Subject: Processor cooler for our half-height server blade

We build half-height blades and need a heatsink for the processor, about 100,000 a year. It has no fan of its own: the enclosure's fans blow across it from front to back. Our technicians replace it in the field, with a T15 or flat driver.

The processor gives off 95 W through a lid 35 x 32 mm. With air at 35 °C and 1.5 m/s on the cooler's face, the lid must stay under 70 °C, and the cooler may cost the air no more than 40 Pa. The socket wants 130 to 265 N on the lid.

Positions are in mm from the middle of the lid, as (right, back). The blade has two M3 posts at (7, 49.5) and (-7, -49.5). Their tops are level with the board, 8.3 below the lid's top, and the thread starts 0.5 down. Two 3 mm guide pins at (-44, -23) and (34, 23) end 6 above the lid. The air baffle's opening runs from 67.5 left to 47.5 right and starts 8 above the lid; we cut its top edge to suit you. It meets the cooler 22 in front and 25 behind, with 5 of room past each end. Left of 55, board parts stand 6 above the lid.

Nothing may rise more than 45 mm above the lid or reach more than 65 mm to front or back. Mass must stay under 350 g, because the board carries it in transport. Nothing loose may fall into the blade, and it must not go on the wrong way round. Spare-part and serial numbers must be readable from above. RoHS applies.

We aim to pay 12 dollars. Any thermal-products maker should suit, with presses, casting, forging, extrusion, skiving, machining, plating, brazing and soldering, and the usual suppliers of thermal components, fasteners, wire goods and print.

---

**Spreading 95 W over a long, low stack**

The heat arrives through a lid 35 mm long, and the air comes through an opening 115 mm long. The opening also sits off centre, so its left end is 67.5 mm from the processor's middle. Before I choose fins, I need a way to carry heat sideways.

A plain plate 5 mm thick and 47 mm wide is the simplest candidate. The left side beyond the lid is 50 mm long and takes some 41 W. In aluminium at 200 W/mK, the end is 41 x 0.050 / (2 x 200 x 0.000235) = 22 K colder than the plate at the lid's edge, which wastes the outer fins. In copper the drop halves to about 11 K, but the plate weighs 240 g. With 100 g of fins that makes 340 g before there is any clamp, against a limit of 350 g. A vapour chamber would spread the heat well, but it is a special part, and the 12 dollar aim is against it.

I take four stock 6 mm copper heat pipes, flattened to 3 mm and 115 mm long, at 11 g each. Each carries about 24 W, shared between its two ends. Flattened, they are 7.7 mm wide; at a pitch of 9 mm their flats span 31.7 mm, which suits a copper block about as wide as the lid.

**Fins that hold the air in**

An extrusion with 1 mm gaps would need channels some 30 times as deep as they are wide, which is too slender for a die. Skived fins have open tops, so air could leave upward. Folded sheet fins can close their own channels: each has flanges above and below that reach the next fin.

Copper fins would weigh over 330 g, so I use aluminium 1050, 0.3 mm thick. Pitch is a trade between pressure and temperature. At 1.35 mm the gap is 1.05 mm, and air over the pipes runs at about 2.2 m/s. Wall friction is 12 x 1.9e-5 x 0.047 x 2.2 / 0.00105² = 21 Pa. A 1.0 mm pitch would give about 53 Pa and fail. A 2 mm pitch would put the lid near 69 °C by the estimate below, too close to 70 °C for a figure not yet tested. So 85 fins at 1.35 mm fill the opening.

The fins are 31.5 mm high. Heat transfer is about 7.5 x 0.0265 / 0.0021 = 95 W/m²K, over 0.22 m² at a fin efficiency of 0.6. The air, 5.4 l/s, carries 6.3 W/K, so it warms by 15 K. Together these give about 0.18 K/W. There is height left under the 45 mm limit, but at this efficiency the tips already add little.

I allow 0.1 K/W for pad, block, pipes and solder, an estimate still to be tested. The lid then sits at 35 + 95 x 0.28 = 62 °C.

**Clamping by travel, not by torque**

An M3 screw at 0.7 N m pulls over 1,000 N, and the socket allows 265 N for both. So the screws must not press on the sink directly. Each gets a coil spring under its head and a shoulder that lands on the post. Travel then sets the load, whatever the technician's wrist does.

The spring is 1.3 mm wire, 8.2 mm outside, with three active coils, at 29.5 N/mm. It has 0.4 mm of preload and 2.5 mm of travel, which makes 86 N. I expect the frame to give about 0.2 mm, which leaves 80 N a screw and 160 N in all. An error of 0.4 mm in the heights moves the total by 24 N, to between 136 and 184 N. The seated spring is 8.7 mm long and solid at 7.3. If someone presses the screw off the board, a thicker barrel on it meets the seat after 3.1 mm, 0.6 mm before the spring is solid.

A DIN 6799 clip under the arm keeps each screw captive, and the preload stops it rattling. The head has a T15 recess and a slot.

**One frame for everything that must line up**

Something must carry the clamp load from the posts to the block, and also hold the springs, guide holes and pipes in place. A bent steel sheet could do the first job, but the spring cups, pipe spacers and end stop would be added pieces or operations. At 100,000 a year a die casting forms them all in one shot, which serves the price. It is A380, nickel plated so that solder wets it.

The plate is 5 mm thick. Two arms step down to feet 9.5 mm below the deck. That makes room for the springs and brings the seated screw heads to 7.2 mm above the lid, under the fins' feet at 8 mm and out of the air. For the arms I use the socket's upper limit, 132.5 N each. Just inside the knee the arm is about 2.9 mm thick and 16.6 mm wide, 8.8 mm from the screw: 132.5 x 8.8 x 6 / (16.6 x 2.9²) = 50 MPa, about a third of the alloy's yield.

The posts look the same after half a turn, so the screws can't key the sink. The guide pins do. They enter two blind holes; the wrong way round they meet solid metal and hold the sink 3.15 mm up, more than the screws' 3.1 mm stroke. That margin is thin, but the stack would then also overrun the room at the right end by 15 mm. The front hole would break out of the plate's edge, so a ledge runs along the front.

The frame stops 53 mm left of the middle, clear of the tall board parts. The first 11 fins overhang it, 2 mm above the tops of those parts, carried by the pipes and by their neighbours.

**The height chain**

The baffle fixes the fins' feet at 8 mm above the lid. The pad takes 0.05 mm, the copper block's flange 2.8 mm and its neck 5.15 mm. The frame bears on the flange, metal on metal, so the clamp load passes through no solder. The neck passes through a window and stands 0.15 mm above the deck. The pipes therefore touch the neck and not the deck, and solder fills the gap under the fins' feet.

The block is cold headed from rod, which wastes little copper; then its contact face is milled. The fins are punched, folded and zipped together in a progressive die, then nickel plated as a stack so that solder wets them. Pipes, screws, clips and the phase-change pad are bought; springs are coiled and ground, and labels die-cut.

The soldered joints are all tin-bismuth, reflowed at about 170 °C. A common lead-free solder needs about 240 °C, where the water in the pipes reaches some 33 bar against 8 bar at 170 °C, and flattened pipes would swell.

**Putting it together**

The block goes into the window, and two pins of the frame are staked over it. The pipes are laid on the pasted neck, with small ribs between them, against a lip at the right end. The zipped fin stack comes down over them, against the same lip, and is weighted and reflowed. Springs, screws and clips follow, then a thermal test, the labels and the pad.

**Check against the request**

- Lid under 70 °C: 62 °C estimated; to be tested.
- Air pressure under 40 Pa: 21 Pa of friction plus entry and exit losses; to be tested.
- Clamp 130 to 265 N: 160 N nominal, 136 N with the heights 0.4 mm out, before any tolerance on the springs. Not yet shown at the worst: springs just over 4% weak would then fall below 130 N. Before release the springs need a longer free length, of which each 0.5 mm adds some 29 N in all, and their stress must be worked out again; to be confirmed with gauged springs.
- Height under 45 mm: met, 39.6 mm over the labels.
- Reach under 65 mm: met, 57.5 mm at the arm tips.
- Baffle, end room and board parts: met. The stack is 114.8 mm long in an opening of 115 mm, not counting the last fin's four dovetails, which stand 0.9 mm out into the end room, and its feet pass 2 mm over the board parts. The frame's tongue reaches 3.3 mm past the right end of the stack, where 5 mm is free.
- Posts, pins and drivers: met. The screws go 2.5 mm into the posts' thread, the 3 mm pins reach 3.15 mm into holes 4.2 mm wide and 3.5 mm deep, and the heads take T15 and flat drivers.
- Mass under 350 g: met, about 310 g (fins 100, block 95, frame 65, pipes 44, screws and springs 7).
- Nothing loose: met; clips hold the screws, and the screws hold the springs.
- One way round: met by the end room, which a reversed stack overruns by 15 mm. The guide pins alone have only 0.05 mm in hand, which a tilted sink could use up.
- Numbers readable from above: met, with two spares labels and a serial label on the top flanges.
- RoHS: lead-free solder chosen; supplier declarations still to be collected.
- 12 dollars: not costed. Stock pipes, stamped fins, a headed block and a single casting serve it.

Two other weak spots remain. With two screws, running one home alone tilts the sink, so they must be started together and tightened in turn. And the pipes' swaged ends don't touch the first fin or the last two, which get their heat through their neighbours and, at the right end, the frame.

design.py (build123d, millimetres) builds the pieces and their assembly, and ends with product, the parts list, where each made piece names the folder of its shop programs. Its other words: bodies: what moves as one, the first standing still; joins: how the copies of a body hold; joints: a tree, each at 0 in the pose drawn; stops: copies that meet at the end of a range; springs: their two ends; order: each copy with the way it comes from, and how far; show: about six seconds of the product at work; stands: false if it is held, hung or bolted down; mounted: what a wall, door or bench holds; set: formed after fitting; prop: only held or worked on; hosted: borne by the machine named in part_of; part_of: the larger machine; yearly: how many are made in a year; spec: the ratings, loads, sizes and flows of such a product; tools: tool points with their payload.

FILE: design.py
"""Processor heat sink for a server blade: zipper fins on four flat heat pipes, on a die-cast frame with two sprung screws.

The stack runs along x and the air along y. The z axis passes through the middle of the processor.
"""
from math import isclose, pi, radians, sqrt, tan

from build123d import *


# Heat pipes: round tube, flattened, with swaged ends that a weld bead seals
PIPE_COUNT, PIPE_PITCH = 4, 9
PIPE_D, PIPE_H, PIPE_L = 6, 3, 115
PIPE_W = round(PIPE_H + pi * (PIPE_D - PIPE_H) / 2, 1)
SWAGE_L, SWAGE, BEAD_R = 2, 15, 0.5

# Fins: the folded flanges butt against the next fin and close each channel above and below
FIN_COUNT, FIN_PITCH, FIN_T, FIN_H = 85, 1.35, 0.3, 31.5
FIN_FRONT, FIN_BACK, STACK_LEFT = -22, 25, -67.5
FIN_XS = [STACK_LEFT + i * FIN_PITCH for i in range(FIN_COUNT)]
NOTCH_W, RELIEF_W, RELIEF_DEPTH = 35.2, 0.5, 0.2
NICK_ZS, NICK_W, NICK_DEPTH = (12, 19), 5, 0.3  # in both upright edges, where the fin is cut from its carrier
DIP_Y, DIP_W, DIP_DEPTH = 11.5, 2, 0.2  # two shallow dips in the edge of each long flange
FOLD_IN = 0.3
FOLD_OUT = FOLD_IN + FIN_T
FLANGE_L = FIN_PITCH - sqrt(FOLD_OUT**2 - FOLD_IN**2)
# Locks, two above and two below: a dovetail lies in a window of the next fin's flange; flush, and left on the last fin
LOCK_YS, LOCK_NECK, LOCK_HEAD, LOCK_L, LOCK_PLAY = (-19.7, 21.5), 1.4, 2.3, 0.4, 0.03
# Folded edges of a fin, as (from y, to y, z of the outer face, +1 if that face looks up, locks)
FLANGES = [(FIN_FRONT, FIN_BACK, FIN_H, 1, LOCK_YS),
           (FIN_FRONT, -NOTCH_W / 2, 0, -1, LOCK_YS[:1]),
           (NOTCH_W / 2, FIN_BACK, 0, -1, LOCK_YS[1:]),
           (RELIEF_W - NOTCH_W / 2, NOTCH_W / 2 - RELIEF_W, PIPE_H, -1, ())]

# Frame: z = 0 is the deck, to which the fins' feet are soldered
FRAME_T, DRAFT, EDGE_R = 5, 1.5, 0.5  # the die parts on the rim's lower edge, not at half its height
FRAME_LEFT, FRAME_RIGHT, FRAME_FRONT = -53, 48.5, -23.5
FRAME_BACK = 27
LEDGE_RIGHT, LEDGE_FRONT = 39, -31
CORNER_R, LEDGE_R, ROOT_R = 3, 1, 1.5
SCREW_X, SCREW_Y = 7, 49.5  # the back screw; the front one lies half a turn away
ARM_W, ARM_TIP, ARM_TIP_R = 17, 57.5, 7.5
RAMP_Y, KNEE_Y, KNEE_DROP = 32, 44, 3
FOOT_DROP, FOOT_T, STEP_T, STEP_LEAN = 9.5, 2.5, 2.5, 6
RAMP_R, KNEE_R, INSTEP_R, CROOK_R, HEEL_R = 5, 1.2, 0.8, 2, 3
SEAT_D, SEAT_DEPTH, SCREW_HOLE = 9, 1.2, 4.3
POCKET_W, POCKET_DEPTH, POCKET_R, RIB, CORE_DRAFT, CORE_R = 38, 2.5, 3, 3, 6, 1  # coring of the underside
SPACER_XS, SPACER_L, SPACER_W, SPACER_H = (-45, 38), 8, 1.4, 1.2  # ribs between the pipes, which centre the fins' notch
STOP_T, STOP_W, STOP_H, STOP_LAND = 1.5, 30, 4, 2  # a lip on a tongue of the deck: pipes and fins lie against it for soldering
STOP_X = FIN_XS[-1] + FOLD_OUT + FLANGE_L
# Blind holes for the socket's two 3 mm guide pins; the wrong way round, the pins meet solid metal and hold the sink off
GUIDES, GUIDE_D, GUIDE_DEPTH = ((-44, -23), (34, 23)), 4.2, 3.5
SOLE_DROP = FOOT_DROP + FOOT_T
LEAN = tan(radians(STEP_LEAN))
# Side view of an arm: its corners as (y, z, radius)
TOP_LINE = [(RAMP_Y, 0, RAMP_R), (KNEE_Y, -KNEE_DROP, KNEE_R), (KNEE_Y + LEAN * (FOOT_DROP - KNEE_DROP), -FOOT_DROP, INSTEP_R)]
SOLE_LINE = [(KNEE_Y - STEP_T + LEAN * (drop - KNEE_DROP), -drop, r) for drop, r in ((FRAME_T, CROOK_R), (SOLE_DROP, HEEL_R))]
REACH = 80  # beyond the frame, every way

# Contact block: its neck reaches the pipes through a window, and the frame bears on its flange, metal on metal
BLOCK_D, BLOCK_FLANGE, BLOCK_EDGE = 48, 2.8, 0.3  # covers the lid, and is thick enough to keep the clips off the board
NECK, NECK_R, NECK_PLAY = 33, 3, 0.2
SOLDER_GAP = 0.15  # the neck stands so proud: the fins always bear on the pipes, and solder fills the room under their feet
NECK_H = FRAME_T + SOLDER_GAP
BLOCK_H = NECK_H + BLOCK_FLANGE
RIVET_Y, RIVET_D, RIVET_HEAD, RIVET_SUNK = 20.3, 2.5, 4.1, 0.2  # two pins of the frame, staked into countersinks beside the lid
RIVETS = [(0, -RIVET_Y), (0, RIVET_Y)]

# Shoulder screw, spring and clip
HEAD_D, HEAD_H, HEAD_EDGE = 8.2, 1.5, 0.2
LOBE_OUT, LOBE_IN, FLUTE_R, RECESS_DEPTH = 3.35, 2.4, 0.6, 1.8  # ISO 10664 size 15
SLOT_W, SLOT_DEPTH, SLOT_TURN = 1, 0.8, -55
BARREL_D, SHOULDER_D, COLLAR_L = 5, 4, 1  # the barrel guides the spring, the shoulder slides in the arm
THREAD_D, THREAD_PITCH, THREAD_L, TIP_CHAMFER = 3, 0.5, 3, 0.4  # ISO 262 M3, into the socket's backplate at 0.7 N m
GROOVE_D, GROOVE_W, CLIP_D, CLIP_T, CLIP_GAP = 3.2, 0.65, 7, 0.6, 2.7  # DIN 6799 size 3.2
SPRING_D, SPRING_WIRE, SPRING_COILS, SPRING_L = 8.2, 1.3, 3, 11
SPRING_GROUND = 0.25  # off each closed end: the spring is solid at 7.3
SPRING_FREE, SEATED = 11.4, 2.5  # about 80 N a screw when the shoulder has gone this far and lands on the backplate's post
STROKE = 3.1  # the barrel meets the seat: beyond the socket's height tolerance, and 0.6 before the spring is solid
GRIP_L = SPRING_L + FOOT_T - SEAT_DEPTH
SHOULDER_L = GRIP_L + GROOVE_W + COLLAR_L  # from under the head

# Labels, pad and processor
LABEL_L, LABEL_T, LABEL_XS = 35, 0.1, (-48, 28)
SPARES_W, SPARES_R, SPARES_Y = 19, 2, 13.5
SERIAL_W, SERIAL_R, SERIAL_Y = 12.5, 1, -12
PAD_L, PAD_W, PAD_T, PAD_R = 34, 31, 0.05, 2  # phase-change compound, as thin as it flows under the clamp
PACKAGE_L, PACKAGE_W, PACKAGE_T, LID_L, LID_W, LID_H = 45, 42.5, 1.2, 35, 32, 3.3  # LGA1366
WATTS, MOST_CLAMP_N = 95, 265

# Heights over the screw tips
HEAD_Z = SHOULDER_L + THREAD_L
SEAT_Z = HEAD_Z - SPRING_L
DECK_Z = SEAT_Z + SEAT_DEPTH + FOOT_DROP
FIN_Z = DECK_Z + SOLDER_GAP
LID_Z = FIN_Z - BLOCK_H - PAD_T

SCREWS = {"front": (-SCREW_X, -SCREW_Y), "back": (SCREW_X, SCREW_Y)}
RISING = (Align.CENTER, Align.CENTER, Align.MIN)
HANGING = (Align.CENTER, Align.CENTER, Align.MAX)


def fin_web():
    """The flat of a fin between its folds, as (y, z), with a notch for the pipes."""
    with BuildSketch() as web:
        with Locations((FIN_FRONT, FOLD_OUT)):
            Rectangle(FIN_BACK - FIN_FRONT, FIN_H - 2 * FOLD_OUT, align=Align.MIN)
        Rectangle(NOTCH_W, 2 * (PIPE_H + FOLD_OUT), mode=Mode.SUBTRACT)
        with Locations((0, PIPE_H + FOLD_OUT)), GridLocations(NOTCH_W - RELIEF_W, 0, 2, 1):
            Rectangle(RELIEF_W, 2 * RELIEF_DEPTH, mode=Mode.SUBTRACT)
        with Locations(*[(y, z) for y in (FIN_FRONT, FIN_BACK) for z in NICK_ZS]):
            Rectangle(2 * NICK_DEPTH, NICK_W, mode=Mode.SUBTRACT)
    return web.sketch


def fin_flange(y0, y1, locks, start=0):
    """A flange as (y, distance from the end of its fold), with its dovetails and windows."""
    with BuildSketch() as flange:
        Polygon((y0, start), (y1, start), (y1, FLANGE_L), (y0, FLANGE_L), align=None)
        for y in locks:
            for at, play, mode in ((FIN_PITCH, 0, Mode.ADD), (0, LOCK_PLAY, Mode.SUBTRACT)):
                half = [(LOCK_NECK / 2 + play, at - FLANGE_L), (LOCK_NECK / 2 + play, at), (LOCK_HEAD / 2 + play, at + LOCK_L)]
                Polygon(*[(y + w, s) for w, s in half], *[(y - w, s) for w, s in reversed(half)], align=None, mode=mode)
        with Locations((-DIP_Y, FLANGE_L), (DIP_Y, FLANGE_L)):
            Polygon((-DIP_W / 2, 0), (0, -DIP_DEPTH), (DIP_W / 2, 0), align=None, mode=Mode.SUBTRACT)
    return flange.sketch


def make_fin(angle=90):
    """A fin with its flanges folded by that angle."""
    unfolded = radians(90 - angle) * (FOLD_IN + FIN_T / 2)
    web, flanges = fin_web(), [fin_flange(y0, y1, locks, -unfolded) for y0, y1, _, _, locks in FLANGES]
    with BuildPart() as fin:
        with BuildSketch(Plane.YZ):
            add(web)
        extrude(amount=FIN_T)
        for (y0, y1, z, up, locks), flange in zip(FLANGES, flanges):
            edge = z - up * FOLD_OUT
            fold = Axis((FOLD_OUT, 0, edge), (0, up, 0))
            with BuildSketch(Plane.XY.offset(edge)):
                Polygon((0, y0), (FIN_T, y0), (FIN_T, y1), (0, y1), align=None)
                for y in locks:
                    with Locations((0, y)):
                        Rectangle(FIN_PITCH, LOCK_NECK + 2 * LOCK_PLAY, mode=Mode.SUBTRACT)
            revolve(axis=fold, revolution_arc=angle)
            flat = Plane((0, 0, edge + up * unfolded), x_dir=(0, 1, 0), z_dir=(up, 0, 0)) * flange
            extrude(flat.rotate(fold, angle), amount=up * FIN_T)
    return fin.part


def below(line):
    """All that lies under a side view's line, which runs out along both arms."""
    half = [(y, z) for y, z, _ in line] + [(REACH, line[-1][1]), (REACH, -REACH)]
    with BuildPart() as room:
        with BuildSketch(Plane.YZ) as side:
            Polygon(*[(-y, z) for y, z in half], *reversed(half), align=None)
            for y, _, radius in line:
                fillet([v for v in side.vertices() if isclose(abs(v.X), y)], radius)
        extrude(amount=REACH, both=True)
    return room.part


def frame_outside():
    """The frame as its die's cavity forms it: plate, ledge, arms, spring seats, and what locates pipes and fins."""
    top, sole = below(TOP_LINE), below(SOLE_LINE)
    with BuildPart() as frame:
        with BuildSketch(Plane.XY.offset(-SOLE_DROP)) as plan:
            Polygon((FRAME_LEFT, LEDGE_FRONT), (LEDGE_RIGHT, LEDGE_FRONT), (LEDGE_RIGHT, FRAME_FRONT), (FRAME_RIGHT, FRAME_FRONT),
                    (FRAME_RIGHT, FRAME_BACK), (FRAME_LEFT, FRAME_BACK), align=None)
            with Locations((STOP_X, 0)):
                Rectangle(2 * (STOP_T + STOP_LAND), STOP_W + 2 * STOP_LAND)
            fillet(plan.vertices().group_by(Axis.X)[0], CORNER_R)
            fillet(plan.vertices().filter_by_position(Axis.X, LEDGE_RIGHT, REACH), LEDGE_R)
            with PolarLocations(0, 2), Locations((SCREW_X, ARM_TIP / 2)):
                RectangleRounded(ARM_W, ARM_TIP, ARM_TIP_R)
            fillet([v for v in plan.vertices() if abs(v.X) < ARM_W and abs(v.Y) < RAMP_Y], ROOT_R)
        extrude(amount=SOLE_DROP + EDGE_R, taper=DRAFT)
        add(top, mode=Mode.INTERSECT)
        fillet(frame.faces().sort_by(Axis.Z)[-1].edges().sort_by(Axis.X)[0], EDGE_R)  # runs on all round the rim
        add(sole, mode=Mode.SUBTRACT)
        with BuildSketch(Plane.XY.offset(-FOOT_DROP - SEAT_DEPTH)), Locations(*SCREWS.values()):
            Circle(SEAT_D / 2)
        extrude(amount=SEAT_DEPTH + INSTEP_R, taper=-CORE_DRAFT, mode=Mode.SUBTRACT)
        with BuildSketch(), Locations(*[(x, 0) for x in SPACER_XS]), GridLocations(0, PIPE_PITCH, 1, PIPE_COUNT - 1):
            SlotOverall(SPACER_L, SPACER_W)
        extrude(amount=SPACER_H, taper=CORE_DRAFT)
        with BuildSketch(), Locations((STOP_X + STOP_T / 2, 0)):
            SlotOverall(STOP_W, STOP_T, rotation=90)
        extrude(amount=STOP_H, taper=DRAFT)
        deck = frame.faces().filter_by(Plane.XY).filter_by_position(Axis.Z, -EDGE_R, EDGE_R)[0]
        fillet(deck.inner_wires().edges(), EDGE_R)
    return frame.part


def frame_cores():
    """What the die's other half takes out: the window, a pocket to each side of it, and the holes for screws and guide pins."""
    rail = BLOCK_D / 2 + RIB
    with BuildPart() as cores:
        with BuildSketch(Plane.XY.offset(-FRAME_T)):
            for x0, x1 in ((FRAME_LEFT + RIB, -rail), (rail, FRAME_RIGHT - RIB)):
                with Locations(((x0 + x1) / 2, 0)):
                    RectangleRounded(x1 - x0, POCKET_W, POCKET_R)
        extrude(amount=POCKET_DEPTH, taper=CORE_DRAFT)
        fillet(cores.edges().group_by(Axis.Z)[-1], CORE_R)
        with BuildSketch():
            RectangleRounded(NECK + 2 * NECK_PLAY, NECK + 2 * NECK_PLAY, NECK_R + NECK_PLAY)
        extrude(amount=-FRAME_T, taper=-CORE_DRAFT)
        with BuildSketch(Plane.XY.offset(-FOOT_DROP - SEAT_DEPTH)), Locations(*SCREWS.values()):
            Circle(SCREW_HOLE / 2)
        extrude(amount=SEAT_DEPTH - FOOT_T, taper=-CORE_DRAFT)
        with BuildSketch(Plane.XY.offset(-FRAME_T)), Locations(*GUIDES):
            Circle(GUIDE_D / 2)
        extrude(amount=GUIDE_DEPTH, taper=CORE_DRAFT)
    return cores.part


def staked_pin():
    """A pin of the frame as staked, hanging from z = 0."""
    sink = (RIVET_HEAD - RIVET_D) / 2
    with BuildPart() as pin:
        with BuildSketch(Plane.XZ):
            Polygon((0, 0), (0, RIVET_SUNK - BLOCK_FLANGE), (RIVET_HEAD / 2 - RIVET_SUNK, RIVET_SUNK - BLOCK_FLANGE),
                    (RIVET_D / 2, sink - BLOCK_FLANGE), (RIVET_D / 2, 0), align=None)
        revolve(axis=Axis.Z)
    return pin.part


def make_frame(shape_pin=staked_pin):
    outside, cores, pin = frame_outside(), frame_cores(), shape_pin()
    with BuildPart() as frame:
        add(outside)
        add(cores, mode=Mode.SUBTRACT)
        with Locations((0, 0, -FRAME_T)), Locations(*RIVETS):
            add(pin)
    return frame.part


def make_contact_block():
    with BuildPart() as block:
        Cylinder(BLOCK_D / 2, BLOCK_FLANGE, align=RISING)
        chamfer(block.edges().sort_by(Axis.Z)[0], BLOCK_EDGE)
        with Locations(*[Location((x, y, 0), (180, 0, 0)) for x, y in RIVETS]):
            CounterSinkHole(RIVET_D / 2, RIVET_HEAD / 2, counter_sink_angle=90)
        with BuildSketch():
            RectangleRounded(NECK, NECK, NECK_R)
        extrude(amount=BLOCK_H)
    return block.part


def make_heat_pipe():
    with BuildPart() as pipe:
        with BuildSketch(Plane.YZ):
            SlotOverall(PIPE_W, PIPE_H)
        extrude(amount=PIPE_L / 2 - BEAD_R - SWAGE_L)
        extrude(pipe.faces().sort_by(Axis.X)[-1], amount=SWAGE_L, taper=SWAGE)
        with Locations((PIPE_L / 2 - BEAD_R, 0, 0)):
            Sphere(BEAD_R)
        mirror(about=Plane.YZ)
    return pipe.part


def make_shoulder_screw():
    with BuildPart() as screw:
        Cylinder(HEAD_D / 2, HEAD_H, align=RISING)
        chamfer(screw.edges().sort_by(Axis.Z)[-1], HEAD_EDGE)
        Cylinder(BARREL_D / 2, SPRING_L - STROKE, align=HANGING)
        Cylinder(SHOULDER_D / 2, SHOULDER_L, align=HANGING)
        Cylinder(THREAD_D / 2, SHOULDER_L + THREAD_L, align=HANGING)
        chamfer(screw.edges().sort_by(Axis.Z)[0], TIP_CHAMFER)
        # Groove for the clip
        with BuildSketch(Plane.XY.offset(-GRIP_L)):
            Circle(SHOULDER_D / 2)
            Circle(GROOVE_D / 2, mode=Mode.SUBTRACT)
        extrude(amount=-GROOVE_W, mode=Mode.SUBTRACT)
        # Six-lobe recess and slot
        with BuildSketch(Plane.XY.offset(HEAD_H)):
            Circle(LOBE_OUT / 2)
            with PolarLocations(LOBE_IN / 2 + FLUTE_R, 6, 30):
                Circle(FLUTE_R, mode=Mode.SUBTRACT)
        extrude(amount=-RECESS_DEPTH, mode=Mode.SUBTRACT)
        with Locations((0, 0, HEAD_H)):
            Box(HEAD_D, SLOT_W, SLOT_DEPTH, align=HANGING, mode=Mode.SUBTRACT)
    return screw.part


def make_spring():
    with BuildPart() as spring:
        with BuildSketch(Plane.XY.offset(SPRING_GROUND)):
            Circle(SPRING_D / 2)
            Circle(SPRING_D / 2 - SPRING_WIRE, mode=Mode.SUBTRACT)
        extrude(amount=SPRING_L)
    return spring.part


def make_clip():
    with BuildPart() as clip:
        with BuildSketch():
            Circle(CLIP_D / 2)
            Circle(GROOVE_D / 2, mode=Mode.SUBTRACT)
            Rectangle(CLIP_D, CLIP_GAP, align=(Align.MIN, Align.CENTER), mode=Mode.SUBTRACT)
        extrude(amount=CLIP_T)
    return clip.part


def die_cut(length, width, radius, thickness):
    with BuildPart() as film:
        with BuildSketch():
            RectangleRounded(length, width, radius)
        extrude(amount=thickness)
    return film.part


def make_spares_label():
    return die_cut(LABEL_L, SPARES_W, SPARES_R, LABEL_T)


def make_serial_label():
    return die_cut(LABEL_L, SERIAL_W, SERIAL_R, LABEL_T)


def make_thermal_pad():
    return die_cut(PAD_L, PAD_W, PAD_R, PAD_T)


def make_processor():
    with BuildPart() as processor:
        Box(LID_L, LID_W, LID_H, align=HANGING)
        with Locations((0, 0, -LID_H)):
            Box(PACKAGE_L, PACKAGE_W, PACKAGE_T, align=HANGING)
    return processor.part


if __name__ == "__main__":
    pipe, fin, label = make_heat_pipe(), make_fin(), make_spares_label()
    screw, spring, clip = make_shoulder_screw(), make_spring(), make_clip()
    assembly = Compound(children=[
        Location((0, 0, DECK_Z)) * make_frame(),  # Frame-1
        Location((0, 0, FIN_Z - BLOCK_H)) * make_contact_block(),  # Contact block-1
        *[Location((STOP_X - PIPE_L / 2, 0, FIN_Z + PIPE_H / 2)) * place * pipe for place in GridLocations(0, PIPE_PITCH, 1, PIPE_COUNT)],  # Heat pipe
        *[Location((x, 0, FIN_Z)) * fin for x in FIN_XS],  # Fin
        *[Location((x, y, SEAT_Z - SPRING_GROUND)) * spring for x, y in SCREWS.values()],  # Spring
        *[Location((x, y, HEAD_Z), (0, 0, SLOT_TURN)) * screw for x, y in SCREWS.values()],  # Shoulder screw
        *[Location((x, y, HEAD_Z - GRIP_L - CLIP_T)) * clip for x, y in SCREWS.values()],  # Clip
        *[Location((x, SPARES_Y, FIN_Z + FIN_H)) * label for x in LABEL_XS],  # Spares label
        Location((LABEL_XS[0], SERIAL_Y, FIN_Z + FIN_H)) * make_serial_label(),  # Serial label-1
        Location((0, 0, LID_Z)) * make_thermal_pad(),  # Thermal pad-1
        Location((0, 0, LID_Z)) * make_processor(),  # Processor-1
    ])

PIPES = [f"Heat pipe-{i + 1}" for i in range(PIPE_COUNT)]
FINS = [f"Fin-{i + 1}" for i in range(FIN_COUNT)]
LABELS = {"Spares label-1": LABEL_XS[0], "Spares label-2": LABEL_XS[1], "Serial label-1": LABEL_XS[0]}
UP, DOWN = [0, 0, 1], [0, 0, -1]

product = {
    "name": "Blade server processor heat sink",
    "yearly": 100000,
    "part_of": "blade server",
    "stands": False,
    "mounted": ["Processor-1"],  # the server also holds both screws, in posts of its backplate that aren't drawn
    "pieces": {
        "Frame": {"folder": "frame", "material": "aluminium A380", "finish": "nickel", "set": True},
        "Contact block": {"folder": "contact_block", "material": "copper", "finish": "copper"},
        "Fin": {"folder": "fin", "material": "aluminium 1050-H14", "finish": "nickel", "set": True},
        "Spring": {"folder": "spring", "material": "spring steel", "finish": "nickel"},
        "Spares label": {"folder": "spares_label", "material": "PET", "finish": "white plastic"},
        "Serial label": {"folder": "serial_label", "material": "PET", "finish": "#a9b4bc plastic"},
        "Thermal pad": {"bought": f"phase-change thermal pad {PAD_L} x {PAD_W}, 4 W/mK", "finish": "grey plastic", "grams": 0.2},
        "Heat pipe": {"bought": f"heat pipe {PIPE_D} x {PIPE_L}, flattened to {PIPE_H}", "material": "copper", "finish": "copper", "grams": 11},
        "Shoulder screw": {"bought": f"captive shoulder screw M{THREAD_D}, shoulder {SHOULDER_D}, T15 and slot", "hosted": True,
                           "material": "bolt steel 23MnB4", "finish": "nickel",
                           "threads": [{"male": True, "d": THREAD_D, "pitch": THREAD_PITCH, "from": [0, 0, -SHOULDER_L], "to": [0, 0, -HEAD_Z]}]},
        "Clip": {"bought": f"DIN6799 {GROOVE_D}"},
        "Processor": {"bought": f"processor LGA1366 {WATTS} W", "finish": "nickel", "grams": 30, "prop": True},
    },
    "bodies": {"sink": [], **{f"{side} screw": [f"Shoulder screw-{i}", f"Clip-{i}"] for i, side in enumerate(SCREWS, 1)}},

    "joins": [
        # The frame's pins are staked over the block, and each fin's flanges are closed on the next fin in the die
        ["Frame-1", "Contact block-1", "stake"],
        *[[name, after, "stake"] for name, after in zip(FINS, FINS[1:])],
        # Tin-bismuth solder on copper and nickel plate, all in one reflow at 170 C under a weight; the pipes stay clear of the deck
        *[[name, other, "solder"] for name in PIPES for other in ("Contact block-1", *FINS[1:-2])],
        *[[name, "Frame-1", "solder"] for name, x in zip(FINS, FIN_XS) if x > FRAME_LEFT],
        # The labels are self-adhesive, and the pad is tacky
        *[[label, name, "glue"] for label, at in LABELS.items() for name, x in zip(FINS, FIN_XS) if abs(x + FOLD_OUT - at) < LABEL_L / 2],
        ["Thermal pad-1", "Contact block-1", "glue"],
        ["Thermal pad-1", "Processor-1", "rests"],  # in service the springs press it on with 160 N
    ],
    # A screw also turns: with the sink lying on the lid its tip is at the post's first thread, and 5 turns draw it down this slide
    "joints": [{"name": side, "type": "slide", "on": "sink", "moves": f"{side} screw", "at": [x, y, HEAD_Z], "axis": DOWN, "range": [0, STROKE]}
               for side, (x, y) in SCREWS.items()],
    "stops": [{"joint": side, "at": at, "between": [f"{piece}-{i}", "Frame-1"]}
              for i, side in enumerate(SCREWS, 1) for at, piece in ((0, "Clip"), (STROKE, "Shoulder screw"))],
    "springs": [{"copy": f"Spring-{i}", "from": ["sink", [x, y, SEAT_Z]], "to": [f"{side} screw", [x, y, HEAD_Z]]}
                for i, (side, (x, y)) in enumerate(SCREWS.items(), 1)],
    "order": [
        {"put": ["Frame-1"]},
        {"put": ["Contact block-1"], "from": DOWN, "travel": 20},
        {"put": PIPES, "from": UP, "travel": 10},
        {"group": "stack", "steps": [{"put": FINS[-1:]}, *[{"put": [name], "from": [-1, 0, 0], "travel": 5} for name in FINS[-2::-1]]]},
        {"put": ["@stack"], "from": UP, "travel": 20},
        {"put": ["Spring-1", "Spring-2"], "from": UP, "travel": 20},
        {"put": ["Shoulder screw-1", "Shoulder screw-2"], "from": UP, "travel": 30},
        {"put": ["Clip-1", "Clip-2"], "from": [-1, 0, 0], "travel": 15},
        {"put": list(LABELS), "from": UP, "travel": 10},
        {"put": ["Thermal pad-1"], "from": DOWN, "travel": 15},
        {"put": ["Processor-1"], "from": DOWN, "travel": 20},  # it stays in its socket, and the sink is lowered on to it
    ],
    "show": [{"move": {"front": SEATED / 2}, "seconds": 1}, {"move": {"back": SEATED}, "seconds": 2},
             {"move": {"front": SEATED}, "seconds": 1}, {"move": {"front": 0, "back": 0}, "seconds": 2}],
    "spec": {
        "watts": WATTS,
        "grams": 300,
        "loads": [{"on": "Frame-1", "newtons": MOST_CLAMP_N / 2, "way": DOWN, "at": [x, y, SEAT_Z]} for x, y in SCREWS.values()],
        "mates": [["Shoulder screw-1", f"M{THREAD_D}"]],
        "air": {"in": [0, -1, 0], "watts": WATTS, "rise": 15, "inlet": 35, "m_s": 1.5},
        "swap": {"pull": UP, "grip": FINS[FIN_COUNT // 2], "tools": True, "undo": ["Shoulder screw-1", "Shoulder screw-2"]},
    },
}
